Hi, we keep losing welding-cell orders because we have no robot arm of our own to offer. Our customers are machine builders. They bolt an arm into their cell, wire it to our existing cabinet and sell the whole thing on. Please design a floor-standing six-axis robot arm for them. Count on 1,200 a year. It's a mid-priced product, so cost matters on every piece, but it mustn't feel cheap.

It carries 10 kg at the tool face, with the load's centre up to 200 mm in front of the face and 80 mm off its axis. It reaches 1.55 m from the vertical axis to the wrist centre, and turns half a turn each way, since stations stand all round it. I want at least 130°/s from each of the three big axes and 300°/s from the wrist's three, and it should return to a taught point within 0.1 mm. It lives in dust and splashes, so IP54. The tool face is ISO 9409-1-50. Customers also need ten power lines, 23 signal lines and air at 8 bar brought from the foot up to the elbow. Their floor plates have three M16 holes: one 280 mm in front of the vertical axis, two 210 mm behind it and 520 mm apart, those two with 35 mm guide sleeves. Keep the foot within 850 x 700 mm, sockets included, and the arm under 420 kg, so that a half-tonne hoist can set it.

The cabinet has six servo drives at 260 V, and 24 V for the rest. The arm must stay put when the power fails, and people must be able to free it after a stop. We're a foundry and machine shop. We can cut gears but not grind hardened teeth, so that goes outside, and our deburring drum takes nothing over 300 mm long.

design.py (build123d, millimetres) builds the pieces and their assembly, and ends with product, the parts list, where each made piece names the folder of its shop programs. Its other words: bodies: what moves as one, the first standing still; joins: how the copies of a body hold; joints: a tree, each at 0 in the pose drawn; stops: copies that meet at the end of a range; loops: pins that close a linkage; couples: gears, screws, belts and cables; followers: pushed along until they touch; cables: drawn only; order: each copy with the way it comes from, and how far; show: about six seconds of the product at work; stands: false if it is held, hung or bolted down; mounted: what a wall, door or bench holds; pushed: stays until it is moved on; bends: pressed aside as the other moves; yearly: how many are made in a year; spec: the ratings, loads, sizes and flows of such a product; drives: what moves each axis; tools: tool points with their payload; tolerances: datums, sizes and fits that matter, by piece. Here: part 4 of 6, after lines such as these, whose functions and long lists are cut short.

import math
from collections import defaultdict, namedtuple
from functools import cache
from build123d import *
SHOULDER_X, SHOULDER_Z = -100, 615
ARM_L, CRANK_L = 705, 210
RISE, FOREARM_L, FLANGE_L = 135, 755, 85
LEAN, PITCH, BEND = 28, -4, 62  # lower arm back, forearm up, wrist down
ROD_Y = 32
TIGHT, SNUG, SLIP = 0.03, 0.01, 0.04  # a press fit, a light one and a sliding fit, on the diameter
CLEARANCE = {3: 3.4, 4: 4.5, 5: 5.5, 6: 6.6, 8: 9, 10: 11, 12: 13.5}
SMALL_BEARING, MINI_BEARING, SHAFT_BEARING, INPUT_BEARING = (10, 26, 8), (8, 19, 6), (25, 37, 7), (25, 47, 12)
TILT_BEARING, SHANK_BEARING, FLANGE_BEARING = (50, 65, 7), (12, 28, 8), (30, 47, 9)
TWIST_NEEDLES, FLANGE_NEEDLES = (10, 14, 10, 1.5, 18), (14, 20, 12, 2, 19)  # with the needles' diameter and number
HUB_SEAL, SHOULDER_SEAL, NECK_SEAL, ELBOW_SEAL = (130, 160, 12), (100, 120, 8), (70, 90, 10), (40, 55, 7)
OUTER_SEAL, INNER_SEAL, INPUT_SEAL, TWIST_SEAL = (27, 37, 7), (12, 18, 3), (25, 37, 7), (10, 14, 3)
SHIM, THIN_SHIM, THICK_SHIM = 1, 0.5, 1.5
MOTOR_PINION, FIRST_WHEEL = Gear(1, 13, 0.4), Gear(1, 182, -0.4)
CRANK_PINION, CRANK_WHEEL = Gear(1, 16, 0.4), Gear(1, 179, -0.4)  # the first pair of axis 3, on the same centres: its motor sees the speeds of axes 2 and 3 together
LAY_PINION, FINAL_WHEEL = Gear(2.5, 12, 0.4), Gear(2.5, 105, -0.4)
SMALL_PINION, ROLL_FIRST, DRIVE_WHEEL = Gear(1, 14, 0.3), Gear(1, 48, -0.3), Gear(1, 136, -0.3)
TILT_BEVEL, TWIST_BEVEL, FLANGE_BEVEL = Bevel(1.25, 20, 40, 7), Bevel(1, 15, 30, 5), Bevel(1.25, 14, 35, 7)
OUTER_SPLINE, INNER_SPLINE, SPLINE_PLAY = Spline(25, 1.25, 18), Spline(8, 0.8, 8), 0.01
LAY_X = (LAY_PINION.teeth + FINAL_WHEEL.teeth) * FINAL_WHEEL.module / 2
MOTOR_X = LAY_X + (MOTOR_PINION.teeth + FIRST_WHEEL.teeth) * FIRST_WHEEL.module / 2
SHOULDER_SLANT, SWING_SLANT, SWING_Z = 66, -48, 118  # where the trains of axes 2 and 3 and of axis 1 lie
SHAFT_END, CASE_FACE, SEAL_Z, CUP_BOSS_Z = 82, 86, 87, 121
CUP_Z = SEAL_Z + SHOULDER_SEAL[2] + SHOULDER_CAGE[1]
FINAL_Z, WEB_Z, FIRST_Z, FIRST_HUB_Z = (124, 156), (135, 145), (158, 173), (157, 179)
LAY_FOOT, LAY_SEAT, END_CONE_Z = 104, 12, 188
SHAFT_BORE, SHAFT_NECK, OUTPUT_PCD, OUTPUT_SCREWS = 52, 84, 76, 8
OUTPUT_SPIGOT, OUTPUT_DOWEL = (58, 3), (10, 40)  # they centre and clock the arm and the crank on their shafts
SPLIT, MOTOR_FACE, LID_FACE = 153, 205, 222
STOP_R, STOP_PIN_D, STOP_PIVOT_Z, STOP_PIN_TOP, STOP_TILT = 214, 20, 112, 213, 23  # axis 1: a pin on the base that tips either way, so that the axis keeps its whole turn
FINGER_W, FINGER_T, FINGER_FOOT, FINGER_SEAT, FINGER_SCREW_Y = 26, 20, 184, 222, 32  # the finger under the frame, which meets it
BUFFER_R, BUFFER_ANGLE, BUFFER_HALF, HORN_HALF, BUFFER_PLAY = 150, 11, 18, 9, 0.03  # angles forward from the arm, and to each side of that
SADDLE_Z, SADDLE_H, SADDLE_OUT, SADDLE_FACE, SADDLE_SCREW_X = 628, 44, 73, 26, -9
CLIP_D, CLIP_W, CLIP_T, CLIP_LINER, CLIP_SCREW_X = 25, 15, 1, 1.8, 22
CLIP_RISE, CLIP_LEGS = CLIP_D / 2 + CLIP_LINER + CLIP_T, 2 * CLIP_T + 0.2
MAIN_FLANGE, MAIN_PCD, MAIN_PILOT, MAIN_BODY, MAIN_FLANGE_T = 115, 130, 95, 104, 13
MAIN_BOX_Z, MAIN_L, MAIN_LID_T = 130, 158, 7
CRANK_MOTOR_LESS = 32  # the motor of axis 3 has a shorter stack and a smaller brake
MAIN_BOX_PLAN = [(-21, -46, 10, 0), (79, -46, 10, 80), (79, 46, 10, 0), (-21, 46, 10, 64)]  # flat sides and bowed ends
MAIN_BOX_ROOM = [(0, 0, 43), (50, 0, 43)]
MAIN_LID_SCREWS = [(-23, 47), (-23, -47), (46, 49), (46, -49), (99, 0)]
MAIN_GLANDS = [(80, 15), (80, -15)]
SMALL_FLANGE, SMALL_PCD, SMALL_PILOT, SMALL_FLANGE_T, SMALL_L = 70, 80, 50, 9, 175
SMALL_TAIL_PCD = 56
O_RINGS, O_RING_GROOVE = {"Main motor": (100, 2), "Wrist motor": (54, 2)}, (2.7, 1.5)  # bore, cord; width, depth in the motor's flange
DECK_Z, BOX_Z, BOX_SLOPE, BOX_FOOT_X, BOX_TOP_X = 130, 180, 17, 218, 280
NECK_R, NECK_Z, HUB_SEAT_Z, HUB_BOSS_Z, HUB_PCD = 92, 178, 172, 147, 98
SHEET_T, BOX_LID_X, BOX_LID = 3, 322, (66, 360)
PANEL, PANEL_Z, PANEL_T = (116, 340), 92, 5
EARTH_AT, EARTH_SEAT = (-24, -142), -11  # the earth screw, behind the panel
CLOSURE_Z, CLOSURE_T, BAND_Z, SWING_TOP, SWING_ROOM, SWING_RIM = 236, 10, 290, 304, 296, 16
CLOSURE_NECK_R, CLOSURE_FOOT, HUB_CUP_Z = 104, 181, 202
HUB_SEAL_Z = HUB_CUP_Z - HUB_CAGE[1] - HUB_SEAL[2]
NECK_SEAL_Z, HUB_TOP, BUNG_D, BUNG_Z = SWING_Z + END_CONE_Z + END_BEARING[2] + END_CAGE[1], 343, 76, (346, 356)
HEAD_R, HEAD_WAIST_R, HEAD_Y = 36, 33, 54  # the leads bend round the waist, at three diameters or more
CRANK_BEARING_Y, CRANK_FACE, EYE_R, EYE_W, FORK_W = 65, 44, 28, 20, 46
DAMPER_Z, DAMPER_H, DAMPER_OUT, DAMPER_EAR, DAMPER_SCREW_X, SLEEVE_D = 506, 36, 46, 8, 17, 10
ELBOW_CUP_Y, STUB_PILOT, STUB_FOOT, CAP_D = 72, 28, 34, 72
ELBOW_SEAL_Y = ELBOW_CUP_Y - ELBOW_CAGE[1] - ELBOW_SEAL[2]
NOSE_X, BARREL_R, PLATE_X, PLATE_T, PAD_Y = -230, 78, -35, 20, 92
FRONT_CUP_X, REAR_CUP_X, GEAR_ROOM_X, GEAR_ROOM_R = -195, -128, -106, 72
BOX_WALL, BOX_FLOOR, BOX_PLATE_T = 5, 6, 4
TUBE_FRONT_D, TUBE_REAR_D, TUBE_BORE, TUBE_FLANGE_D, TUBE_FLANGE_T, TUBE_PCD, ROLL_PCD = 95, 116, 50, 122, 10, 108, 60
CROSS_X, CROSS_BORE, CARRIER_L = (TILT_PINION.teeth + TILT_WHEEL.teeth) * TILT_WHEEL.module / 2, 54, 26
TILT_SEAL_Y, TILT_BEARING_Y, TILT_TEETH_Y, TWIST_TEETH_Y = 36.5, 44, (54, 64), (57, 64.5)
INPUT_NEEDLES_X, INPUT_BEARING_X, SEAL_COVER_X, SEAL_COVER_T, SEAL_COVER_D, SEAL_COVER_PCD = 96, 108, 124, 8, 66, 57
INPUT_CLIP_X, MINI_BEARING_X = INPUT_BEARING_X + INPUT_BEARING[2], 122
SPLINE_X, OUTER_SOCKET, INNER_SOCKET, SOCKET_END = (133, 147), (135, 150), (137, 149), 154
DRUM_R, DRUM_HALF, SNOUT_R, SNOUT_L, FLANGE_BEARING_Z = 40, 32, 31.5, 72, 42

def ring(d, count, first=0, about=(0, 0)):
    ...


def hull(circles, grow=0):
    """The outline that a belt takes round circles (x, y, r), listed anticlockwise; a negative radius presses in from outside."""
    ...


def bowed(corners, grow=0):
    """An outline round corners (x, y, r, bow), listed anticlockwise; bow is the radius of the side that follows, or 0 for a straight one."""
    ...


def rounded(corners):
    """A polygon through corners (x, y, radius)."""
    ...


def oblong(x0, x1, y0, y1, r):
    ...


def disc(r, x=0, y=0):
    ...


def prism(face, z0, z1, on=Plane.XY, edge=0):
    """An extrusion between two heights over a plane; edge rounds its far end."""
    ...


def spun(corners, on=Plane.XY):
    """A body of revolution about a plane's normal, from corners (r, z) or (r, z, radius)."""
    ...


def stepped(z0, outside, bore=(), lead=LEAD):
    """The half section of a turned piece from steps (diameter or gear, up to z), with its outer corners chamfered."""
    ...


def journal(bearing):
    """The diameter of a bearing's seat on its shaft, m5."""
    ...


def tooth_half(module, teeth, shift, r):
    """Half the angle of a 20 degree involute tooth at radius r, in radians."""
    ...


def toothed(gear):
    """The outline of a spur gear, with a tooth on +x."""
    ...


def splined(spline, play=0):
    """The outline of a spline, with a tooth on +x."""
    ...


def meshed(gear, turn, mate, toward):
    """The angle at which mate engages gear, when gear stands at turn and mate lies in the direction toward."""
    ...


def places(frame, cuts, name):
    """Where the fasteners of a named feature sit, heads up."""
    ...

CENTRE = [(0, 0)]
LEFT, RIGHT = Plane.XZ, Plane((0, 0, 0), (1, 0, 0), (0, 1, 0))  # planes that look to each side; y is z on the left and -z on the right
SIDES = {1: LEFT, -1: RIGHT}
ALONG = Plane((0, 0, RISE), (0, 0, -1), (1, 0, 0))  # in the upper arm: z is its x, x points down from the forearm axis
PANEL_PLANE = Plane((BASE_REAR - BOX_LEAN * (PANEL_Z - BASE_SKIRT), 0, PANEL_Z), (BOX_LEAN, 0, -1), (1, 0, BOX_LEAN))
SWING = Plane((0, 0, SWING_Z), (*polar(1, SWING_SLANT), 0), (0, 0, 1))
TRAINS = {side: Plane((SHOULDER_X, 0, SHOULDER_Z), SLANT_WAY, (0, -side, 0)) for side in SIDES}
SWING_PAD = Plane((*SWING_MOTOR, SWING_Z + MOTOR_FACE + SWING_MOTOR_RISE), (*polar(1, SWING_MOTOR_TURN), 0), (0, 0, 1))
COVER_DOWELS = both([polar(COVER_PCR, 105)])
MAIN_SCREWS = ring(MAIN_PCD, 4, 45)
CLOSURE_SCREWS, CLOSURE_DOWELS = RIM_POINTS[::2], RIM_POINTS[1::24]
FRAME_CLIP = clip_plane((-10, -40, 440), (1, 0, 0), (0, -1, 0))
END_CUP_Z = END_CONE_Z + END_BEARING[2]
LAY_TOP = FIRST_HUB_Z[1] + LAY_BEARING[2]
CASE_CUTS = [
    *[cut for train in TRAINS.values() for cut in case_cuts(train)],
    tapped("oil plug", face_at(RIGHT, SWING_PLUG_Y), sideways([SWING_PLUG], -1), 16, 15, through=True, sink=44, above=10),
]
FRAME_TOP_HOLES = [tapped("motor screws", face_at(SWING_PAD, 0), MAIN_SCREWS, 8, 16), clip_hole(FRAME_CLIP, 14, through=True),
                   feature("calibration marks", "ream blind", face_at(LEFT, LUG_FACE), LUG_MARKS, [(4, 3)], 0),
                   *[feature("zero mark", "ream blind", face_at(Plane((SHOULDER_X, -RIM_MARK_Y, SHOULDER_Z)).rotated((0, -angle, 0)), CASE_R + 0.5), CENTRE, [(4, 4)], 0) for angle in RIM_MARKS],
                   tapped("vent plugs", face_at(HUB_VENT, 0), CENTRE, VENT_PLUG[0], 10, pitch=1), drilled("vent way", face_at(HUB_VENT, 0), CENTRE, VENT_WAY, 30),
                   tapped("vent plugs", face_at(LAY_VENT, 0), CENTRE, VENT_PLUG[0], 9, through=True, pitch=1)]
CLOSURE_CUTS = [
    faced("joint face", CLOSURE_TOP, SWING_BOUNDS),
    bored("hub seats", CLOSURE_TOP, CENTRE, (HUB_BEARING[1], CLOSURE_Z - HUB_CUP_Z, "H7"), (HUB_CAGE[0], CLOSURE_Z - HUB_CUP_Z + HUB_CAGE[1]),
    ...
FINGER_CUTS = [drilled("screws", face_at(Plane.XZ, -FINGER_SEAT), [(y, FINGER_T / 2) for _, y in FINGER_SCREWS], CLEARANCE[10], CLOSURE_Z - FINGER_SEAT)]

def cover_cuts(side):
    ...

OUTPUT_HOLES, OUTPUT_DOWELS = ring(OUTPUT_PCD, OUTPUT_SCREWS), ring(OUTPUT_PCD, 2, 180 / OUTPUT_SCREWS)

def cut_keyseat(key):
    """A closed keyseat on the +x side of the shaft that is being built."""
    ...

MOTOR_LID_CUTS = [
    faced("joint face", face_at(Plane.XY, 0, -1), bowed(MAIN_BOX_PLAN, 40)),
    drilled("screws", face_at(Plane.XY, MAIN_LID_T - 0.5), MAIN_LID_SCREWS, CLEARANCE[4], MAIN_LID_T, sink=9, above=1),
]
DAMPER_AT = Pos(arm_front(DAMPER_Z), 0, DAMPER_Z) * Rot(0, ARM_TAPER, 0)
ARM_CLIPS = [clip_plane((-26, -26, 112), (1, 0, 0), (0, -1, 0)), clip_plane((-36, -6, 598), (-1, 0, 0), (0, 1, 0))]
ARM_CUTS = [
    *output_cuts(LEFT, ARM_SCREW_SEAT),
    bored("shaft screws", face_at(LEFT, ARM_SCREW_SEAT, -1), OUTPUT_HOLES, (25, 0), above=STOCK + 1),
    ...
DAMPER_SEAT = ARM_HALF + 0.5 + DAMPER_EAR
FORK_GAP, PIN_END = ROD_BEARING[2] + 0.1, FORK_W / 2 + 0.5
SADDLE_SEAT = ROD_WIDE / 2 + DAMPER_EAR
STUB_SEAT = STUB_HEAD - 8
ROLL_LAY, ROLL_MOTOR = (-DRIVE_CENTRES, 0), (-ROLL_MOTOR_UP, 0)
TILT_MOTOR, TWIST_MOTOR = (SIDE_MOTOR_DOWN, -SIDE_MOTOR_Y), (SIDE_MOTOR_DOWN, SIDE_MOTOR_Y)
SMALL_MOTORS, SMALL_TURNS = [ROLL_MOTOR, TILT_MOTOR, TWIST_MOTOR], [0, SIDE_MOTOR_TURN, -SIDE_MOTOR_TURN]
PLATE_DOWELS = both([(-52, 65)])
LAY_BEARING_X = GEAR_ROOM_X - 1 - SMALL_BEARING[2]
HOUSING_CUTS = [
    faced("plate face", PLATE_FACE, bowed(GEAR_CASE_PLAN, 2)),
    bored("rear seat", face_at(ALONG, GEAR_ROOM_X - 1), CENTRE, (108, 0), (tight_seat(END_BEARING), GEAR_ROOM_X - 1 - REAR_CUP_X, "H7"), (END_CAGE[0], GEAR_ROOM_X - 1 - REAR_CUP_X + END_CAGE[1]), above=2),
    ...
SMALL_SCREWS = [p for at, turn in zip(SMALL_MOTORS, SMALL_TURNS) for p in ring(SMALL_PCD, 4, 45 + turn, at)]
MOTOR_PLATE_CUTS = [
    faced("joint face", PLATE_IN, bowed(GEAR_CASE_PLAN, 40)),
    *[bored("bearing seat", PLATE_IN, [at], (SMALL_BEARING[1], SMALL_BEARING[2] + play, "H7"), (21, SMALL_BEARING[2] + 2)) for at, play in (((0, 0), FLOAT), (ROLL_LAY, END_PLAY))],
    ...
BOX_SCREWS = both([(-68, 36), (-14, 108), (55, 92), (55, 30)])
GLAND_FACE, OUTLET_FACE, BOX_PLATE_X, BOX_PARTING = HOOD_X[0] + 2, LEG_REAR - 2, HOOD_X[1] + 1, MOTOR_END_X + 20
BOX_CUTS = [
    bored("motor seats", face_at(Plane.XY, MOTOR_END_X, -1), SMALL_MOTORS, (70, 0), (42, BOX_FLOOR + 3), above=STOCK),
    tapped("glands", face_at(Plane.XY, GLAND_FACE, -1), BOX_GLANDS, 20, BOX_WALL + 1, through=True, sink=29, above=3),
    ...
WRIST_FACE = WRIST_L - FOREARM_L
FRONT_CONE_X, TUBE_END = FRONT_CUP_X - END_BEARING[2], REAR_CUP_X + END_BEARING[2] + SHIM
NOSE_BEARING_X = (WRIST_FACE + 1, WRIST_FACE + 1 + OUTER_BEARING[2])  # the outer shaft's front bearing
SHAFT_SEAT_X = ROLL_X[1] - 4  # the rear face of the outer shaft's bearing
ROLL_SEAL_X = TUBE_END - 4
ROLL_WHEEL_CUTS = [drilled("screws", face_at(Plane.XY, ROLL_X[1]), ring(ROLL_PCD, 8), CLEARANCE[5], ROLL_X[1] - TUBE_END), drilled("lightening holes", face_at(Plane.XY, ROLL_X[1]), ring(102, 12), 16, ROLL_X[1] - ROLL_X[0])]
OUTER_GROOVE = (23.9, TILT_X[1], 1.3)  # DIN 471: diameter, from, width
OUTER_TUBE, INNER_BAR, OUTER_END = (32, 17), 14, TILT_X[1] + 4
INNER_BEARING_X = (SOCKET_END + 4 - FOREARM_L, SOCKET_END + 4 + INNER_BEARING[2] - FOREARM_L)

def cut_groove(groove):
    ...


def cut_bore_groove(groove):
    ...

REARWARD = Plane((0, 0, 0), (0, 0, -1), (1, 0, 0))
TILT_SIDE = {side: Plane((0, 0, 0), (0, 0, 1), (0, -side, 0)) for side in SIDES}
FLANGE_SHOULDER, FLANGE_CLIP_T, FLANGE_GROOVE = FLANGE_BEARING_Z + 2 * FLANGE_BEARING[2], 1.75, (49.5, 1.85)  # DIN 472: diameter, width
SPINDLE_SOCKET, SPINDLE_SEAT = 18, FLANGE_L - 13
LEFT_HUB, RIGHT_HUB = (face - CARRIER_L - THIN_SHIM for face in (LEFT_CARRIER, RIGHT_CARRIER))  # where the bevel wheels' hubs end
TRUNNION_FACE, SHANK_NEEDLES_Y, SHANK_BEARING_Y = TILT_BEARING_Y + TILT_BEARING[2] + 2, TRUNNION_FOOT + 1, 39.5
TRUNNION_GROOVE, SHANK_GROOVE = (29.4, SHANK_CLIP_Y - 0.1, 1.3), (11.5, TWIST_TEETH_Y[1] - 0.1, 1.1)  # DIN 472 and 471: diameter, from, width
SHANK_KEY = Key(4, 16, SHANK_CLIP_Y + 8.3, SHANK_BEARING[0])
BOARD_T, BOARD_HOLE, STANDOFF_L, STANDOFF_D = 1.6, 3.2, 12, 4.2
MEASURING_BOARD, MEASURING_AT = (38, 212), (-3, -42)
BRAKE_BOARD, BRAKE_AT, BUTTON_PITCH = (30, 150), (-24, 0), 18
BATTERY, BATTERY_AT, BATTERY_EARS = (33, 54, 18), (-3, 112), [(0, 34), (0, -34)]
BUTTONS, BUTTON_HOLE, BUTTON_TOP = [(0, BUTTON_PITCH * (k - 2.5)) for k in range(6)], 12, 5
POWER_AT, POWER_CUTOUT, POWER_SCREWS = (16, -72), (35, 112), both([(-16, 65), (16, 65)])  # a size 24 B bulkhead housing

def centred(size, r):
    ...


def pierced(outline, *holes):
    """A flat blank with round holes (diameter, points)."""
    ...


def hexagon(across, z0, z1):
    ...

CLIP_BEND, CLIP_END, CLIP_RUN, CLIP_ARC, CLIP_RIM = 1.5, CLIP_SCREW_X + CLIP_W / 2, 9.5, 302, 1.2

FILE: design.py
@cache
def make_clip_liner():
    with BuildPart() as part:
        with BuildSketch(Plane.YZ) as channel:
            add(oblong(-CLIP_W / 2 - CLIP_RIM, CLIP_W / 2 + CLIP_RIM, -0.8, CLIP_T + CLIP_LINER, 0))
            add([oblong(-CLIP_W / 2 - 0.05, CLIP_W / 2 + 0.05, -0.05, CLIP_T + 0.05, 0), oblong(2 - CLIP_W / 2, CLIP_W / 2 - 2, -1.1, 0.1, 0)], mode=Mode.SUBTRACT)
        extrude(channel.sketch, CLIP_RUN, dir=(1, 0, 0))
        revolve(channel.sketch, Axis((0, 0, CLIP_RISE), (0, 1, 0)), CLIP_ARC)
        split(bisect_by=Plane.XY)
    return part.part


END_COVER_W = 7


@cache
def make_end_cover():
    with BuildPart() as part:
        add(spun(stepped(0, [(SHAFT_BORE, END_COVER_W)], [(0, 2), (SHAFT_BORE - 5, END_COVER_W)])))
    return part.part


# ================================================================ bevel gears: the apex is the origin
def bevel_gear(bevel, teeth, hub, bore):
    """A straight bevel gear with hub and bore as steps (diameter, up to z). A pinion has a tooth on +x, a wheel a gap."""
    m, cone = bevel.module, math.atan2(teeth, bevel.pinion + bevel.wheel - teeth)
    heel, virtual = m * math.hypot(bevel.pinion, bevel.wheel) / 2, teeth / math.cos(cone)
    toe = 1 - bevel.face / heel

    def at(up, scale=1):
        return scale * (heel * math.sin(cone) + up * m * math.cos(cone)), scale * (heel * math.cos(cone) - up * m * math.sin(cone))

    def gap(scale):
        flank = [(up, (r := m * (virtual / 2 + up)) * (math.pi / virtual - tooth_half(m, virtual, 0, r))) for up in (-1.25, -0.6, -0.2, 0.2, 0.6, 1.1)]
        return [(at(up, scale)[0], side * across * scale, at(up, scale)[1]) for side in (1, -1) for up, across in flank[::side]]

    def steps(rows, z):
        return [p for (d, end), start in zip(rows, [z] + [end for _, end in rows]) for p in ((d / 2, start), (d / 2, end))]
    back = at(-1.6)[1] + (1 if teeth == bevel.pinion else 3)
    with BuildPart() as part:
        add(spun([at(-1.6, toe), at(1, toe), at(1), at(-1.6), (at(-1.6)[0], back), *steps(hub, back), *steps(bore, at(-1.6, toe)[1])[::-1]]))
        inner, outer = gap(toe - 0.1), gap(1.1)
        one = Solid(Shell([Face(Wire.make_polygon(corners)) for corners in (inner[::-1], outer, *[(inner[k - 1], inner[k], outer[k], outer[k - 1]) for k in range(len(inner))])]))
        add([one.rotate(Axis.Z, 360 * (k + 0.5 * (teeth == bevel.pinion)) / teeth) for k in range(teeth)], mode=Mode.SUBTRACT)
    return part.part


# Each input pinion is one piece with its journals and its spline. Here z counts from the cross shafts
MINI_SEAT = (MINI_BEARING_X - CROSS_X, MINI_BEARING_X + MINI_BEARING[2] - CROSS_X)
SPLINE_Z = [x - CROSS_X for x in SPLINE_X]
INPUT_GROOVE, MINI_GROOVE, TWIST_GROOVE = (23.9, INPUT_CLIP_X - CROSS_X, 1.3), (20, MINI_SEAT[1], 1.1), (7.6, MINI_SEAT[1] + THICK_SHIM, 0.9)  # DIN 471, 472 and 471: diameter, from, width


def cut_spline(spline):
    """Splines the end of the pinion that is being built, with a tooth on +y and a lead-in."""
    (z0, z1), r = SPLINE_Z, spline.d / 2
    add(prism(disc(spline.d) - splined(spline), z0, z1).rotate(Axis.Z, 90), mode=Mode.SUBTRACT)
    add(spun([(r + 1, z1 - spline.module - 1), (r + 1, z1 + 0.2), (r - spline.module - 0.2, z1 + 0.2)]), mode=Mode.SUBTRACT)


def make_tilt_bevel_pinion():
    """The twist pinion runs in its bore: on needles close behind the teeth, and in a ball bearing that takes its thrust."""
    hub = [(30, INPUT_BEARING_X - CROSS_X), (journal(INPUT_BEARING), INPUT_GROOVE[1]), (INPUT_SEAL[0], SPLINE_Z[0]), (OUTER_SPLINE.d - 0.2 * OUTER_SPLINE.module, SPLINE_Z[1])]
    with BuildPart() as part:
        add(bevel_gear(TILT_BEVEL, TILT_BEVEL.pinion, hub, [(TWIST_NEEDLES[1] - 0.02, MINI_SEAT[0]), (MINI_BEARING[1], SPLINE_Z[0]), (MINI_BEARING[1] + 0.4, SPLINE_Z[1])]))
        cut_groove(INPUT_GROOVE)
        cut_bore_groove(MINI_GROOVE)
        cut_spline(OUTER_SPLINE)
    return part.part


def make_tilt_bevel_wheel():
    return bevel_gear(TILT_BEVEL, TILT_BEVEL.wheel, [(20, LEFT_HUB - 2), (15, LEFT_HUB)], [(journal(SMALL_BEARING) - TIGHT, LEFT_HUB)])


def make_twist_bevel_pinion():
    shank = [(TWIST_NEEDLES[0], MINI_SEAT[0] - THICK_SHIM), (journal(MINI_BEARING), TWIST_GROOVE[1]), (INNER_SPLINE.d - 0.2 * INNER_SPLINE.module, SPLINE_Z[1])]
    with BuildPart() as part:
        add(bevel_gear(TWIST_BEVEL, TWIST_BEVEL.pinion, shank, [(0, SPLINE_Z[1])]))
        cut_groove(TWIST_GROOVE)
        cut_spline(INNER_SPLINE)
    return part.part


def make_twist_bevel_wheel():
    return bevel_gear(TWIST_BEVEL, TWIST_BEVEL.wheel, [(18, RIGHT_HUB - 2), (15, RIGHT_HUB)], [(journal(SMALL_BEARING) - TIGHT, RIGHT_HUB)])


def make_flange_bevel_pinion():
    end = TWIST_TEETH_Y[1] + 2.5
    with BuildPart() as part:
        add(bevel_gear(FLANGE_BEVEL, FLANGE_BEVEL.pinion, [(FLANGE_NEEDLES[0], SHANK_BEARING_Y - THIN_SHIM), (journal(SHANK_BEARING), end)], [(0, end)]))
        cut_groove(SHANK_GROOVE)
        cut_keyseat(SHANK_KEY)
    return part.part


SHANK_THREAD = (FLANGE_SHOULDER - 1, FLANGE_SHOULDER - 16)


def make_flange_bevel_wheel():
    return bevel_gear(FLANGE_BEVEL, FLANGE_BEVEL.wheel, [(24, FLANGE_BEARING_Z - 4), (35, FLANGE_BEARING_Z), (SPINDLE_SOCKET + TIGHT, SHANK_THREAD[0])], [(0, SHANK_THREAD[1]), (6, SHANK_THREAD[0])])


# ================================================================ servo motors: the flange's face is z = 0, the pinion points to -z
# Inside: bore of the case, rotor, shaft, and the z of stator, brake and resolver
Motor = namedtuple("Motor", "bore rotor shaft stator brake resolver")
MAIN_MOTOR = Motor(94, 52, 22, (16, 92), (100, 124), (136, 152))
CRANK_MOTOR = MAIN_MOTOR._replace(stator=(16, 66), brake=(74, 92), resolver=tuple(z - CRANK_MOTOR_LESS for z in MAIN_MOTOR.resolver))
SMALL_MOTOR = Motor(54, 30, 10, (14, 104), (114, 144), (150, 166))
MOTOR_TAIL = 10  # the socket on a wrist motor's back


def motor_room(motor, end):
    """The rooms in a motor's case, with the two walls in which the rotor runs."""
    r, shaft = motor.bore / 2, motor.shaft / 2 + 0.03
    return spun([(0, -10), (shaft, -10), (shaft, motor.stator[0] - 2), (r, motor.stator[0] - 2), (r, motor.stator[1] + 2), (shaft, motor.stator[1] + 2), (shaft, motor.brake[0]), (r, motor.brake[0]),
                 (r, motor.brake[1] + 1), (shaft + 1, motor.brake[1] + 1), (shaft + 1, motor.resolver[0]), (0.4 * motor.bore, motor.resolver[0]), (0.4 * motor.bore, end), (0, end)])


def cut_o_ring_groove(size):
    (width, depth), r = O_RING_GROOVE, sum(size) / 2
    add(prism(disc(r + width / 2) - disc(r - width / 2), 0, depth), mode=Mode.SUBTRACT)


@cache
def make_main_case(motor):
    r, floor = MAIN_BODY / 2, motor.resolver[0]
    less = MAIN_MOTOR.resolver[0] - floor
    seam, box, end = motor.stator[1] + 4, MAIN_BOX_Z - less, MAIN_L - less
    with BuildPart() as part:
        add(spun(stepped(-4, [(MAIN_PILOT - SLIP, 1)])))
        add(prism(centred((MAIN_FLANGE, MAIN_FLANGE), 13), 0, MAIN_FLANGE_T))
        add(spun([(0, MAIN_FLANGE_T), (r + 3, MAIN_FLANGE_T), (r, MAIN_FLANGE_T + 6), (r, seam), (r + 2, seam + 1), (r + 2, seam + 8), (r - 1, seam + 9), (r - 1, box), (0, box)]))
        add(prism(oblong(-22, 38, -r - 2.5, r + 2.5, 3), seam - 28, seam - 2))  # pads for the rating plate
        add(prism(bowed(MAIN_BOX_PLAN), end, box, edge=3))
        add(motor_room(motor, end), mode=Mode.SUBTRACT)
        add(prism(hull(MAIN_BOX_ROOM), floor, end), mode=Mode.SUBTRACT)
        add([prism(disc(CLEARANCE[8] / 2, *at), 0, MAIN_FLANGE_T) for at in MAIN_SCREWS], mode=Mode.SUBTRACT)
        add([prism(disc(2, *at), end - 12, end) for at in MAIN_LID_SCREWS], mode=Mode.SUBTRACT)
        add([prism(disc(8, *at), box, box + 12) for at in MAIN_GLANDS], mode=Mode.SUBTRACT)
        for x, y in MAIN_GLANDS:  # a keyed socket for each lead's plug
            add(prism(oblong(x - 40, x - 24, y - 10, y + 10, 1), floor, floor + 10))
            add(prism(rounded([(x - 38, y - 8, 0), (x - 29, y - 8, 0), (x - 26, y - 5, 0), (x - 26, y + 8, 0), (x - 38, y + 8, 0)]), floor + 2, end), mode=Mode.SUBTRACT)
        cut_o_ring_groove(O_RINGS["Main motor"])
    return part.part

@cache
def make_small_case():
    half = SMALL_FLANGE / 2
    with BuildPart() as part:
        add(spun(stepped(-3, [(SMALL_PILOT - SLIP, 1)])))
        add(prism(centred((SMALL_FLANGE, SMALL_FLANGE), 6), 0, SMALL_L))
        add(spun(stepped(SMALL_L - 1, [(36, SMALL_L + MOTOR_TAIL)])))
        for k in range(4):  # a groove down each corner for the screws, and a shallow one down each side
            add(prism(oblong(22.5, 50, 22.5, 50, 5), SMALL_FLANGE_T, SMALL_L).rotate(Axis.Z, 90 * k), mode=Mode.SUBTRACT)
            add(prism(oblong(half - 1.5, 50, -14, 14, 1), SMALL_FLANGE_T + 12, SMALL_L - 28).rotate(Axis.Z, 90 * k), mode=Mode.SUBTRACT)
        add(motor_room(SMALL_MOTOR, SMALL_L - 6), mode=Mode.SUBTRACT)
        add([prism(oblong(-12, 12, *sorted((side * (half - 2), side * (half - 0.7))), 0), SMALL_L - 88, SMALL_L - 42) for side in (1, -1)])  # rating plates
        add(prism(disc(14) - oblong(-1.5, 1.5, 11, 15, 0), SMALL_L + 3, SMALL_L + MOTOR_TAIL), mode=Mode.SUBTRACT)  # the socket's keyed mouth
        add([prism(disc(CLEARANCE[5] / 2, *at), 0, SMALL_FLANGE_T) for at in ring(SMALL_PCD, 4, 45)], mode=Mode.SUBTRACT)
        add([prism(disc(2.5, *at), SMALL_L - 13, SMALL_L) for at in ring(SMALL_TAIL_PCD, 2, 90)], mode=Mode.SUBTRACT)
        cut_o_ring_groove(O_RINGS["Wrist motor"])
    return part.part


@cache
def make_stator(motor):
    z0, z1 = motor.stator
    with BuildPart() as part:
        add(spun([(motor.rotor / 2 + 3, z0, 2), (motor.bore / 2 - 3, z0, 2), (motor.bore / 2 - 3, z0 + 12), (motor.bore / 2, z0 + 12), (motor.bore / 2, z1 - 12), (motor.bore / 2 - 3, z1 - 12),
                  (motor.bore / 2 - 3, z1, 2), (motor.rotor / 2 + 3, z1, 2), (motor.rotor / 2 + 3, z1 - 12), (motor.rotor / 2 + 0.5, z1 - 12), (motor.rotor / 2 + 0.5, z0 + 12), (motor.rotor / 2 + 3, z0 + 12)]))
    return part.part


@cache
def make_brake(motor):
    z0, z1 = motor.brake
    with BuildPart() as part:
        add(spun(stepped(z0, [(motor.bore, z1)], [(motor.shaft + 2, z1 - 8), (0.8 * motor.bore + 1, z1 - 3.8), (motor.shaft + 2, z1)], lead=0)))
    return part.part


@cache
def make_resolver(motor):
    z0, z1 = motor.resolver
    with BuildPart() as part:
        add(spun(stepped(z0, [(0.62 * motor.bore, z1)], [(motor.shaft + 1, z1)])))
    return part.part


@cache
def make_rotor(motor, pinion, z0, z1):
    """Shaft, magnets and brake disc, with the pinion from z0 to z1."""
    stator, brake = motor.stator, motor.brake
    with BuildPart() as part:
        add(spun(stepped(z1, [(motor.shaft, stator[0] - 1.95), (motor.shaft + 5, stator[0] + 12), (motor.rotor, stator[1] - 12), (motor.shaft + 5, stator[1] + 1.95), (motor.shaft, brake[1] - 7.9), (0.8 * motor.bore, brake[1] - 3.9), (motor.shaft, motor.resolver[1])], lead=0)))
        add(prism(toothed(pinion), z0, z1))
    return part.part


def main_pinion(motor, rise=0, pinion=MOTOR_PINION):
    return motor, pinion, FIRST_Z[0] - 2 - MOTOR_FACE - rise, FIRST_Z[1] + 2 - MOTOR_FACE - rise


def small_pinion(plane):
    return SMALL_MOTOR, SMALL_PINION, plane[0] - 1 - PLATE_X - PLATE_T, plane[1] + 1 - PLATE_X - PLATE_T


# ================================================================ connectors: each seats on z = 0
FITTING_THREAD, GLAND_L, AIR_FITTING_L = 7, 24, 20


@cache
def make_gland(thread, key, cable):
    with BuildPart() as part:
        add(spun([(0, -FITTING_THREAD), (thread / 2, -FITTING_THREAD), (thread / 2, 8), (key / 2 - 0.5, 8), (key / 2 - 0.5, GLAND_L, 3), (0, GLAND_L)]))
        add([hexagon(key, 0, 5.5), hexagon(key, 7, 15)])
        add(prism(disc(cable / 2 + 0.3), -FITTING_THREAD, GLAND_L), mode=Mode.SUBTRACT)
    return part.part


@cache
def make_air_fitting():
    """A bulkhead union with a push-in collar at each end."""
    with BuildPart() as part:
        add(spun(stepped(-14, [(12, -12), (13.6, -FITTING_THREAD), (16, 1), (13.6, AIR_FITTING_L - 2), (12, AIR_FITTING_L)], [(8.2, AIR_FITTING_L)], lead=0.4)))
        add(hexagon(19, 0, 5.5) - prism(disc(4.1), 0, 5.5))
    return part.part


USER_POLES, SIGNAL_POLES = ring(13, 9) + ring(5, 3), ring(9.6, 14, 13) + ring(5.8, 8) + ring(2, 2)


def make_user_inlet():
    """Its pins are dead until the cable's socket covers them."""
    with BuildPart() as part:
        add(spun(stepped(-14, [(16, -FITTING_THREAD), (20, 1), (23, 22)], [(0, 10), (19, 22)])))
        add([hexagon(25, 0, 5), prism(oblong(8.2, 10, -1, 1, 0), 10, 21)])
        add([prism(disc(0.5, *at), 10, 17) for at in USER_POLES])
    return part.part


def make_user_outlet():
    """Its live sleeves lie 4 deep in an insulator, behind holes that no finger enters."""
    with BuildPart() as part:
        add(spun(stepped(-14, [(16, -FITTING_THREAD), (20, 1), (23, 22)])))
        add(hexagon(25, 0, 5))
        add(prism(disc(9.5) - disc(8.2) - oblong(8, 10, -1, 1, 0), 10, 22), mode=Mode.SUBTRACT)
        add([prism(disc(0.6, *at), 10, 22) for at in USER_POLES], mode=Mode.SUBTRACT)
    return part.part


def make_signal_inlet():
    """An M16 connector, which no power plug fits."""
    with BuildPart() as part:
        add(spun(stepped(-14, [(16, -FITTING_THREAD), (20, 1), (16, 14)], [(0, 6), (13, 14)], lead=0.4)))
        add([hexagon(24, 0, 5), prism(oblong(5.8, 7, -0.8, 0.8, 0), 6, 13)])
        add([prism(disc(0.3, *at), 6, 11) for at in SIGNAL_POLES])
    return part.part


def make_signal_outlet():
    with BuildPart() as part:
        add(spun(stepped(-14, [(16, -FITTING_THREAD), (20, 1), (16, 14)], lead=0.4)))
        add(hexagon(24, 0, 5))
        add(prism(disc(6.8) - disc(5.8) - oblong(5.6, 7, -0.8, 0.8, 0), 6, 14), mode=Mode.SUBTRACT)
        add([prism(disc(0.4, *at), 6, 14) for at in SIGNAL_POLES], mode=Mode.SUBTRACT)
    return part.part


def make_measuring_inlet():
    """An M12 connector, which no user plug fits."""
    with BuildPart() as part:
        add(spun(stepped(-14, [(12, -FITTING_THREAD), (16, 1), (12, 16)], [(0, 7), (9, 16)], lead=0.4)))
        add([hexagon(19, 0, 5), prism(oblong(3.6, 5, -0.6, 0.6, 0), 7, 15)])
        add([prism(disc(0.5, *at), 7, 13) for at in ring(5, 4, 45)])
    return part.part


def make_power_socket():
    with BuildPart() as part:
        add(prism(centred((43, 140), 4), 0, 4))
        add(prism(centred((40, 118), 6), 4, 28))
        add(prism(centred((POWER_CUTOUT[0] - 2, POWER_CUTOUT[1] - 4), 6), -20, 0))
        add(prism(centred((33, 108), 3), 14, 28), mode=Mode.SUBTRACT)
        add([prism(disc(1.25, x, 7 * k - 38.5), 14, 24) for x in (-6, 6) for k in range(12)])
        add([prism(disc(CLEARANCE[4] / 2, *at), 0, 4) for at in POWER_SCREWS], mode=Mode.SUBTRACT)
    return part.part


@cache
def make_button_boot():
    """It snaps into the panel, and its stud stands 0.5 over the button."""
    r, stud = BUTTON_HOLE / 2, BUTTON_TOP + 0.5 - STANDOFF_L
    with BuildPart() as part:
        add(spun([(0, stud), (2, stud), (3, 2), (r - 1.5, 2), (r - 1.5, -PANEL_T - 1.5), (r, -PANEL_T - 1.5), (r + 0.6, -PANEL_T), (r, -PANEL_T), (r, 0), (r + 2, 0), (r + 1, 3, 1.5), (0, 3)]))
    return part.part


def make_edge_grommet():
    """It lines the foot of the hub."""
    r = SHAFT_BORE / 2
    with BuildPart() as part:
        add(spun([(r - 2.2, -12), (r - 0.5, -12), (r + 0.2, -10), (r + 0.2, 0), (r + 4, 0), (r + 4, 4, 2), (r - 2.2, 4, 3.5)]))
    return part.part


TERMINAL_T, TERMINAL_L = 0.8, 21.5


def make_ring_terminal():
    with BuildPart() as part:
        extrude(pierced(disc(6) + oblong(0, 11.5, -1.7, 1.7, 0), (6.4, CENTRE)), TERMINAL_T, dir=(0, 0, 1))
        add(prism(disc(2.45, 0, 2), 11, TERMINAL_L, Plane.YZ))
    return part.part


def make_battery():
    with BuildPart() as part:
        extrude(pierced(centred((12, 2 * BATTERY_EARS[0][1] + 10), 4), (CLEARANCE[3], BATTERY_EARS)), BOARD_T, dir=(0, 0, 1))
        add(prism(centred(BATTERY, 4), 0, BATTERY[2], edge=3))
    return part.part


# ================================================================ where the links stand
HOME, OVER = Location(), Rot(180, 0, 0)
ARM = Pos(SHOULDER_X, 0, SHOULDER_Z) * Rot(0, LEAN, 0)
CRANK = Pos(SHOULDER_X, 0, SHOULDER_Z) * Rot(0, PITCH, 0)
ELBOW = Pos((ARM * Pos(0, 0, ARM_L)).position) * Rot(0, PITCH, 0)
ROD = Pos((CRANK * Pos(CRANK_L, ROD_Y, 0)).position) * Rot(0, LEAN, 0)
FORE = ELBOW * ALONG.location
WRIST = ELBOW * Pos(-FOREARM_L, 0, RISE)
NOSE = WRIST * Rot(0, -BEND - 90, 0)
INPUT, TRUNNION = WRIST * REARWARD.location, NOSE * TILT_SIDE[-1].location
STOP, FINGER = Pos(-STOP_R, 0, 0), Plane.YZ.offset(STOP_R - FINGER_T / 2).location
ROD_EYES = [ROD * Pos(0, 0, z) * RIGHT.location for z in (0, ARM_L)]
CHEEKS = {side: WRIST * plane.location for side, plane in SIDES.items()}
CROSS_SHAFTS = {side: cheek * Pos(CROSS_X, 0) for side, cheek in CHEEKS.items()}
AXIS_TRAINS = {1: SWING.location, 2: TRAINS[1].location, 3: TRAINS[-1].location}
MAIN_MOTORS = {1: SWING_PAD.location, **{n: AXIS_TRAINS[n] * Pos(MOTOR_X, 0, MOTOR_FACE) for n in (2, 3)}}
MOTOR_BOXES = {n: place * Pos(0, 0, -CRANK_MOTOR_LESS * (n == 3)) for n, place in MAIN_MOTORS.items()}
WRIST_MOTORS = {n: FORE * Pos(*at, PLATE_X + PLATE_T) * Rot(0, 0, turn) for n, at, turn in zip((4, 5, 6), SMALL_MOTORS, SMALL_TURNS)}
BOX_PLATE, SADDLE = FORE * Pos(0, 0, BOX_PLATE_X), ROD * Pos(0, 0, SADDLE_Z)
LID, PANEL_SEAT = Pos(BOX_LID_X, 0, BOX_Z + 1), PANEL_PLANE.offset(1).location
UNDER_LID, PANEL_FACE = LID * Pos(0, 0, SHEET_T - STANDOFF_L), PANEL_SEAT * Pos(0, 0, PANEL_T)
MEASURING_PLACE = UNDER_LID * Pos(*MEASURING_AT) * OVER
BRAKE_PLACE = PANEL_FACE * Pos(*BRAKE_AT, -STANDOFF_L - BOARD_T)
EARTH = PANEL_PLANE.location * Pos(*EARTH_AT, EARTH_SEAT) * Rot(0, 0, 90)

# ================================================================ putting it together
PLACES, CARRIER, JOINS = defaultdict(list), {}, []


def numbers(vector):
    return [round(v, 5) + 0 for v in vector]


def toward(place, x=0, y=0, z=0):
    """A direction of a place, in the product's frame."""
    return numbers((place * Pos(x, y, z)).position - place.position)


def up(place, z, over=False):
    return place * Pos(0, 0, z) * (OVER if over else HOME)


def spread(place, points, z=0, over=False):
    return [up(place * Pos(*at), z, over) for at in points]


def fit(piece, on, places, join=None):
    """Notes where copies of a piece sit and which body or copy carries them, and gives their names."""
    copies = []
    for place in places:
        PLACES[piece].append(place)
        copies.append(f"{piece}-{len(PLACES[piece])}")
        CARRIER[copies[-1]] = on
    JOINS.extend([copy, on, join] for copy in copies if join)
    return copies


def body_of(name):
    return body_of(CARRIER[name]) if name in CARRIER else name


def come(copies, place, way=1, travel=800):
    """A step: the copies come along the z of a place (way 1 or -1), or along moves that are given in its frame."""
    if way in (1, -1):
        return {"put": copies, "from": toward(place, z=way), "travel": travel}
    return {"put": copies, "path": [toward(place, *move) for move in way]}


def put(piece, on, places, way=1, join=None):
    places = places if isinstance(places, list) else [places]
    return come(fit(piece, on, places, join), places[0], way)


def first(piece, on, place):
    return {"put": fit(piece, on, [place])}


def bearing(name, place, housing, shaft, way=1, floats=False):
    """Inner rings are pressed on."""
    return come(fit(f"{name} outer ring", housing, [place], None if floats else "press") + fit(f"{name} inner ring", shaft, [place], "press"), place, way)


def cup(name, place, housing, way):
    return put(f"{name} outer ring", housing, place, way, "press")


def cone(name, place, shaft, way=-1):
    return put(f"{name} inner ring", shaft, place, way, "press")


def needles(name, place, housing, shaft, way):
    return come(fit(f"{name} cup", housing, [place], "press") + fit(f"{name} needles", shaft, [place]), place, way)


def clip_steps(on, place):
    return [come(fit("Clip band", on, [place]) + fit("Clip liner", on, [place]), place, travel=300), put("Button screw M6x12", on, place * Pos(CLIP_SCREW_X, 0, CLIP_LEGS))]


def damper_screw_steps(on, ear):
    return [put("Damper sleeve", on, up(ear, -DAMPER_EAR)), put("Washer M6", on, ear), put("Button screw M6x20", on, up(ear, 1.6))]


def group(name, place, way, *steps):
    """Steps on the bench, then the step that brings their result."""
    return [{"group": name, "steps": list(steps)}, come([f"@{name}"], place, way)]


def motor(kind, place, on, n, rotor, turned, o_ring):
    fixed = [copy for part in ("case", "stator", "brake", "resolver") for copy in fit(f"{kind} {part}", on, [place])]
    return group(f"motor {n}", place, 1,
                 {"put": fixed + fit(rotor, f"rotor {n}", [turned])},
                 put(o_ring, on, up(place, O_RING_GROOVE[1] / 2), -1))


SIDEWAYS = [(200, 0, 0)]
WHEEL_TURN = {1: -SWING_SLANT, 2: SHOULDER_SLANT - LEAN, 3: PITCH - SHOULDER_SLANT}
LAY_TURN = {n: meshed(FINAL_WHEEL, turn, LAY_PINION, 0) for n, turn in WHEEL_TURN.items()}
LAY_SHAFTS = {n: train * Pos(LAY_X, 0) * Rot(0, 0, LAY_TURN[n]) for n, train in AXIS_TRAINS.items()}


def lay_shaft_steps(n, way, foot=()):
    lay, shaft = LAY_SHAFTS[n], f"Lay shaft-{n}"
    return group(f"lay shaft {n}", AXIS_TRAINS[n], way,
                 first("Lay shaft", f"lay shaft {n}", lay),
                 put("Key 6x6x20", shaft, lay, SIDEWAYS, "press"),
                 put("Crank first wheel" if n == 3 else "First wheel", shaft, lay, join="press"),
                 *[cone("Lay bearing", place, shaft) for place in (*foot, up(lay, LAY_TOP, True))])


def cup_steps(n, housing):
    """The outer cups of a main train, and the shims that lie behind them."""
    return [put("Lay shim", housing, AXIS_TRAINS[n] * Pos(LAY_X, 0, LAY_TOP), -1), cup("Lay bearing", up(LAY_SHAFTS[n], LAY_TOP, True), housing, 1),
            put("End shim", housing, up(AXIS_TRAINS[n], END_CUP_Z), -1), cup("End bearing", up(AXIS_TRAINS[n], END_CUP_Z, True), housing, 1)]


def main_motor_steps(n, kind, rotor):
    place, box = MAIN_MOTORS[n], MOTOR_BOXES[n]
    wheel, pinion = (CRANK_WHEEL, CRANK_PINION) if n == 3 else (FIRST_WHEEL, MOTOR_PINION)
    turned = Pos(place.position) * Rot(AXIS_TRAINS[n].orientation) * Rot(0, 0, meshed(wheel, LAY_TURN[n], pinion, 0))
    return [
        *motor(kind, place, "frame", n, rotor, turned, "Main motor O-ring"),
        put("Screw M8x25", "frame", spread(place, MAIN_SCREWS, MAIN_FLANGE_T)[1:3], [(0, 0, 28), (-4, 0, 0), (0, 0, 500)]),
        *[put("Screw M8x25", "frame", place * Pos(x, y, MAIN_FLANGE_T), [(0, 0, 28), (0, math.copysign(30, y), 0), (0, 0, 500)]) for x, y in MAIN_SCREWS[::3]],
        put("Gland M16", "frame", spread(box, MAIN_GLANDS, MAIN_BOX_Z, True), [(0, 0, 12), (40, 0, 0), (0, 0, -500)]),
        put("Motor lid", "frame", up(box, MAIN_L)),
        put("Screw M4x16", "frame", places(up(box, MAIN_L), MOTOR_LID_CUTS, "screws")),
    ]


def swing_steps():
    hub = Pos(0, 0, SWING_Z)
    return group(
        "frame", HOME, 1,
        first("Frame", "frame", HOME),
        put("Shaft seal 70", "Frame-1", up(HOME, NECK_SEAL_Z + NECK_SEAL[2], True), join="press"),
        *cup_steps(1, "Frame-1"),
        *lay_shaft_steps(1, -1),
        *group("hub", HOME, -1,
               first("Hub wheel", "base", hub),
               cone("End bearing", up(hub, END_CUP_Z, True), "Hub wheel-1"),
               cone("Hub bearing", up(HOME, HUB_CUP_Z), "Hub wheel-1"),
               put("Edge grommet", "Hub wheel-1", up(HOME, HUB_SEAT_Z, True), join="press")),
        put("Dowel 8x20", "Frame-1", spread(HOME, CLOSURE_DOWELS, CLOSURE_Z - 9), -1, "press"),
        *group("closure", HOME, -1,
               first("Closure", "frame", HOME),
               put("Shaft seal 130", "Closure-1", up(HOME, HUB_SEAL_Z), join="press"),
               cup("Hub bearing", up(HOME, HUB_CUP_Z), "Closure-1", 1),
               bearing("Lay bearing", up(LAY_SHAFTS[1], LAY_FOOT), "Closure-1", "Lay shaft-1")),
        put("Screw M6x20", "frame", places(HOME, CLOSURE_CUTS, "screws")),
        put("Stop finger", "frame", FINGER, [(0, -100, 0)]),
        put("Button screw M10x35", "frame", places(FINGER, FINGER_CUTS, "screws")),
        put("Oil plug M16", "frame", places(HOME, CLOSURE_CUTS, "drain plug")),
        put("Oil plug M16", "frame", places(HOME, CASE_CUTS, "oil plug")),
        *[put("Vent plug", "frame", up(place, 1)) for place in places(HOME, FRAME_TOP_HOLES, "vent plugs")],
        put("Harness bung", "Frame-1", HOME, [(0, 0, 30), (400, 0, 0)], "press"),
        *clip_steps("frame", FRAME_CLIP.location))


def output_dowels(n):
    return put("Dowel 10x40", f"Final wheel-{n - 1}", spread(AXIS_TRAINS[n] * Rot(0, 0, WHEEL_TURN[n]), OUTPUT_DOWELS, SHAFT_END - OUTPUT_DOWEL[1] / 2), -1, "press")


def shoulder_steps(n, side, cover, link):
    """The gears run in oil. The lay shaft's foot bearing lies behind the final wheel's teeth, so both are meshed at the bench and go in together. The crank's dowels come with its wheel."""
    train, wheel, cuts, foot = AXIS_TRAINS[n], f"Final wheel-{n - 1}", cover_cuts(side), up(LAY_SHAFTS[n], LAY_FOOT)
    return [
        put("Shaft seal 100", "Frame-1", up(train, SEAL_Z), join="press"),
        cup("Shoulder bearing", up(train, CUP_Z), "Frame-1", 1),
        cup("Lay bearing", foot, "Frame-1", 1),
        *group(f"gears {n}", train, 1,
               first("Final wheel", link, train * Rot(0, 0, WHEEL_TURN[n])),
               cone("Shoulder bearing", up(train, CUP_Z), wheel),
               cone("End bearing", up(train, END_CUP_Z, True), wheel),
               *([output_dowels(n)] if link == "crank" else []),
               *lay_shaft_steps(n, SIDEWAYS, [foot])),
        put("Dowel 8x20", "Frame-1", spread(train, COVER_DOWELS, SPLIT - 11), join="press"),
        *group(cover.lower(), train, 1, first(cover, "frame", train), *cup_steps(n, f"{cover}-1")),
        put("Screw M8x40", "frame", places(train, cuts, "screws")),
        put("Oil plug M16", "frame", places(train, cuts, "oil plug")),
        put("Oil plug M10", "frame", places(train, cuts, "drain plug")),
    ]


def lid_steps(n, cover):
    """They close a hollow shaft; the centre lid is bonded in with sealing compound."""
    return [put("End cover seal", f"Final wheel-{n - 1}", up(AXIS_TRAINS[n], END_CUP_Z - END_COVER_W), join="press"), put("Centre lid", f"{cover}-1", AXIS_TRAINS[n], join="glue")]


def lower_arm_steps():
    """The arm goes onto the left shaft while the right gear case is empty: its dowels and screws come through that, and the driver too."""
    def arm_screw(k, seat):
        inward = 0.3 * (seat.inverse() * ARM).position
        return group(f"arm screw {k}", seat, [(0, 0, 54), (inward.X, inward.Y, 0), (0, 0, 500)], first("Screw M12x50", "lower arm", up(seat, 2.5)), put("Washer M12", "lower arm", seat, -1))
    return [
        *group("lower arm", ARM, [(0, OUTPUT_SPIGOT[1] + 0.5, 0), (0, 0, 800)],
               first("Lower arm", "lower arm", ARM),
               bearing("Crank bearing", up(CRANK * RIGHT.location, CRANK_BEARING_Y), "Lower arm-1", "Crank-1", floats=True),
               *[put("Buffer", "Lower arm-1", ARM * Rot(0, -BUFFER_ANGLE, 0) * Rot(0, 0, turn), [(0, -200, 0)], "glue") for turn in (0, 180)],
               put("Damper", "lower arm", ARM * DAMPER_AT, [(-300, 0, 0)]),
               *[step for plane in SIDES.values() for step in damper_screw_steps("lower arm", ARM * DAMPER_AT * plane.location * Pos(DAMPER_SCREW_X, 0, DAMPER_SEAT))],
               *[step for plane in ARM_CLIPS for step in clip_steps("lower arm", ARM * plane.location)]),
        output_dowels(2),
        *[step for k, seat in enumerate(places(ARM, ARM_CUTS, "shaft screws"), 1) for step in arm_screw(k, seat)],
        *group("crank", CRANK, [(0, -28, 0), (500, 0, 0)],
               first("Crank", "crank", CRANK),
               bearing("Rod bearing", ROD_EYES[0], "Crank-1", "Rod pin-1")),
    ]


def crank_screw_steps():
    """They go in through the arm's window. The left shaft is still open, and a straight driver with a ball-ended bit reaches each through its bore, 13 degrees off the screw's axis."""
    return [put("Screw M12x60", "crank", screw, [(0, 0, 74), toward(screw.inverse() * Pos(screw.position) * Rot(0, LEAN, 0), -400, 0, 0)])
            for screw in spread(CRANK * RIGHT.location, OUTPUT_HOLES, CRANK_FACE, True)]


def drive_shaft_steps():
    """The long shafts, one inside the other, go into the tube from the front."""
    outer, inner, tube = "Outer shaft-1", "Inner shaft-1", "Forearm tube-1"
    return [
        *group("drive shafts", FORE, -1,
               first("Outer shaft", "outer shaft", FORE),
               bearing("Bearing 6906", up(FORE, NOSE_BEARING_X[0]), tube, outer, -1),
               *group("inner shaft", FORE, -1, first("Inner shaft", "inner shaft", FORE), bearing("Bearing 6801", up(FORE, INNER_BEARING_X[0]), outer, inner, -1)),
               put("Circlip 21", outer, up(FORE, INNER_BEARING_X[0], True), join="snap"),
               put("Shaft seal 12", outer, up(FORE, OUTER_END - INNER_SEAL[2] - 1), join="press")),
        put("Circlip 47", tube, up(FORE, NOSE_BEARING_X[0], True), join="snap"),
    ]

def upper_arm_steps():
    """The roll shaft comes with its wheel and its rear bearing pressed on; its pinion slides through the three large wheels in mesh."""
    housing, tube, plate = "Upper arm housing-1", "Forearm tube-1", "Motor plate-1"
    lay = FORE * Pos(*ROLL_LAY)
    from_the_rear = [(8, 0, 0), (0, 0, 400)]
    pinion_turn = {4: meshed(ROLL_FIRST, 0, SMALL_PINION, 0), **{n: meshed(DRIVE_WHEEL, 0, SMALL_PINION, math.degrees(math.atan2(y, x))) for n, (x, y) in ((5, TILT_MOTOR), (6, TWIST_MOTOR))}}
    return group(
        "upper arm", ELBOW, 1,
        first("Upper arm housing", "upper arm", ELBOW),
        *[step for k, plane in enumerate(SIDES.values(), 1) for step in (
            put("Shaft seal 40", housing, up(ELBOW * plane.location, ELBOW_SEAL_Y), join="press"),
            bearing("Elbow bearing", up(ELBOW * plane.location, ELBOW_CUP_Y), housing, f"Stub shaft-{k}"))],
        bearing("Rod bearing", ROD_EYES[1], housing, "Rod pin-2", -1),
        bearing("End bearing", up(FORE, FRONT_CUP_X, True), housing, tube),
        put("Shaft seal 90", housing, up(FORE, NOSE_X + 1), -1, "press"),
        *group("tube", FORE, -1, first("Forearm tube", "forearm", FORE), put("Seal race", tube, FORE, join="press")),
        bearing("End bearing", up(FORE, REAR_CUP_X), housing, tube),
        put("Forearm shim", tube, up(FORE, TUBE_END - SHIM)),
        bearing("Bearing 6000", up(lay, LAY_BEARING_X), housing, "Roll shaft-1"),
        *group("roll wheel", FORE, 1,
               first("Roll wheel", "forearm", FORE),
               bearing("Bearing 6805", up(FORE, SHAFT_SEAT_X - SHAFT_BEARING[2]), "Roll wheel-1", "Outer shaft-1", -1, floats=True),
               put("Shaft seal 27", "Roll wheel-1", up(FORE, ROLL_SEAL_X), -1, "press")),
        put("Screw M5x30", "forearm", places(FORE, ROLL_WHEEL_CUTS, "screws")),
        *drive_shaft_steps(),
        put("Key 5x5x16", "Outer shaft-1", FORE, from_the_rear, "press"),
        put("Tilt drive wheel", "tilt drive wheel", FORE),
        put("Circlip 25", "Outer shaft-1", up(FORE, OUTER_GROOVE[1] + 0.05), join="snap"),
        put("Key 3x3x16", "Inner shaft-1", FORE, from_the_rear, "press"),
        put("Twist drive wheel", "twist drive wheel", FORE),
        bearing("Bearing 6000", up(FORE, PLATE_X), plate, "Inner shaft-1", floats=True),
        *group("roll shaft", lay, 1,
               first("Roll shaft", "roll shaft", lay * Rot(0, 0, meshed(DRIVE_WHEEL, 0, SMALL_PINION, 180))),
               put("Roll first wheel", "Roll shaft-1", lay, join="press"),
               bearing("Bearing 6000", up(lay, PLATE_X), plate, "Roll shaft-1", floats=True)),
        put("Dowel 6x16", housing, spread(FORE, PLATE_DOWELS, PLATE_X - 8), join="press"),
        put("Motor plate", "upper arm", FORE, [(0, 0, 30), (-400, 0, 0)]),
        put("Screw M6x25", "upper arm", places(FORE, MOTOR_PLATE_CUTS, "screws")),
        put("Oil plug M10", "upper arm", places(FORE, MOTOR_PLATE_CUTS, "drain plug")),
        put("Oil plug M10", "upper arm", places(ELBOW, HOUSING_CUTS, "oil plug")),
        *[step for n, name, turn in zip((4, 5, 6), ("Roll", "Tilt", "Twist"), SMALL_TURNS)
          for step in motor("Wrist motor", WRIST_MOTORS[n], "upper arm", n, f"{name} motor rotor", WRIST_MOTORS[n] * Rot(0, 0, pinion_turn[n] - turn), "Wrist motor O-ring")],
        put("Screw M5x20", "upper arm", spread(FORE, SMALL_SCREWS, PLATE_X + PLATE_T + SMALL_FLANGE_T)),
        *wrist_steps(),
        *[put("Screw M6x25", "forearm", FORE * Rot(0, 0, 60 * k) * Pos(TUBE_PCD / 2, 0, WRIST_FACE + TUBE_FLANGE_T), [(0, 0, 28), (300, 0, 0)]) for k in range(6)])


def linkage_steps():
    stubs = [ARM * Pos(0, 0, ARM_L) * plane.location for plane in SIDES.values()]
    return [
        *[step for k, stub in enumerate(stubs, 1) for step in (
            *group(f"stub {k}", stub, 1, first("Stub shaft", "lower arm", stub), put("Elbow shim", "lower arm", up(stub, HEAD_Y), -1)),
            put("Screw M12x70", "lower arm", up(stub, STUB_SEAT)),
            put("Elbow cap", "Upper arm housing-1", stub, join="press"))],
        *group("rod", ROD, [(100, 0, 0), toward(ROD.inverse() * Pos(ROD.position), 500, 0, 0)],
               first("Rod", "rod", ROD),
               put("Rod damper", "rod", SADDLE, [(-200, 0, 0)]),
               *[step for plane in SIDES.values() for step in damper_screw_steps("rod", SADDLE * plane.location * Pos(SADDLE_SCREW_X, 0, SADDLE_SEAT))]),
        put("Rod pin", "rod", ROD_EYES),
        put("Large washer M8", "rod", [up(eye, -PIN_END, True) for eye in ROD_EYES]),
        put("Screw M8x16", "rod", [up(eye, -PIN_END - 2, True) for eye in ROD_EYES]),
    ]


def terminal_box_steps():
    """The box goes over the motors' tails, and is wired through its back."""
    fittings = (("Gland M20", "glands"), ("Air fitting", "air inlet"), ("User outlet", "user outlet"), ("Signal outlet", "signal outlet"), ("Air fitting", "air outlet"))
    return [
        *group("terminal box", FORE, 1, first("Terminal box", "upper arm", FORE), *[put(piece, "upper arm", places(FORE, BOX_CUTS, seat)) for piece, seat in fittings]),
        put("Screw M5x16", "upper arm", places(FORE, BOX_CUTS, "tail screws")),
        put("Box plate", "upper arm", BOX_PLATE),
        put("Button screw M4x10", "upper arm", spread(BOX_PLATE, BOX_SCREWS, BOX_PLATE_T)),
    ]


def cross_shaft_steps(side, name, face, turn):
    """A cartridge that takes the drive from a bevel pair out into one cheek of the wrist."""
    cross, shaft, carrier = CROSS_SHAFTS[side], f"{name} pinion-1", f"Cross carrier-{1 + (side < 0)}"
    JOINS.append([carrier, "Wrist housing-1", "press"])
    return group(f"{name.lower()} cartridge", cross, 1,
                 first("Cross carrier", "forearm", up(cross, face)),
                 bearing("Bearing 6000", up(cross, face - CARRIER_L), carrier, shaft, -1),
                 bearing("Bearing 6000", up(cross, face - SMALL_BEARING[2]), carrier, shaft),
                 put(f"{name} pinion", f"{name.lower()} cross shaft", cross * Rot(0, 0, turn)),
                 put("Cross shim", shaft, up(cross, face - CARRIER_L - THIN_SHIM), -1),
                 put(f"{name} bevel wheel", shaft, cross, -1, "press"))


def input_pinion_steps():
    """Both input pinions, one inside the other. The shim in front of the small bearing sets the twist pinion; the one behind takes up the play."""
    tilt, twist, apex = "Tilt bevel pinion-1", "Twist bevel pinion-1", up(INPUT, CROSS_X)
    return group(
        "input pinions", INPUT, 1,
        first("Tilt bevel pinion", "outer shaft", apex * Rot(0, 0, -90)),
        bearing("Bearing 6005", up(INPUT, INPUT_BEARING_X), "Wrist housing-1", tilt),
        put("Circlip 25", tilt, up(apex, INPUT_GROOVE[1]), join="snap"),
        needles("Bearing HK1010", up(INPUT, INPUT_NEEDLES_X), tilt, twist, -1),
        put("Shaft seal 10", tilt, up(INPUT, INPUT_BEARING_X + TWIST_SEAL[2], True), -1, "press"),
        put("Twist bevel pinion", "inner shaft", apex * Rot(0, 0, 90), -1),
        put("Twist pinion shim", twist, up(apex, MINI_SEAT[0] - THICK_SHIM)),
        bearing("Bearing 698", up(apex, MINI_SEAT[0]), tilt, twist, floats=True),  # a push fit, between its shoulder and a circlip
        put("Circlip 19", tilt, up(apex, MINI_GROOVE[1]), join="snap"),
        put("Twist pinion shim", twist, up(apex, MINI_SEAT[1])),
        put("Circlip 8", twist, up(apex, TWIST_GROOVE[1]), join="snap"))
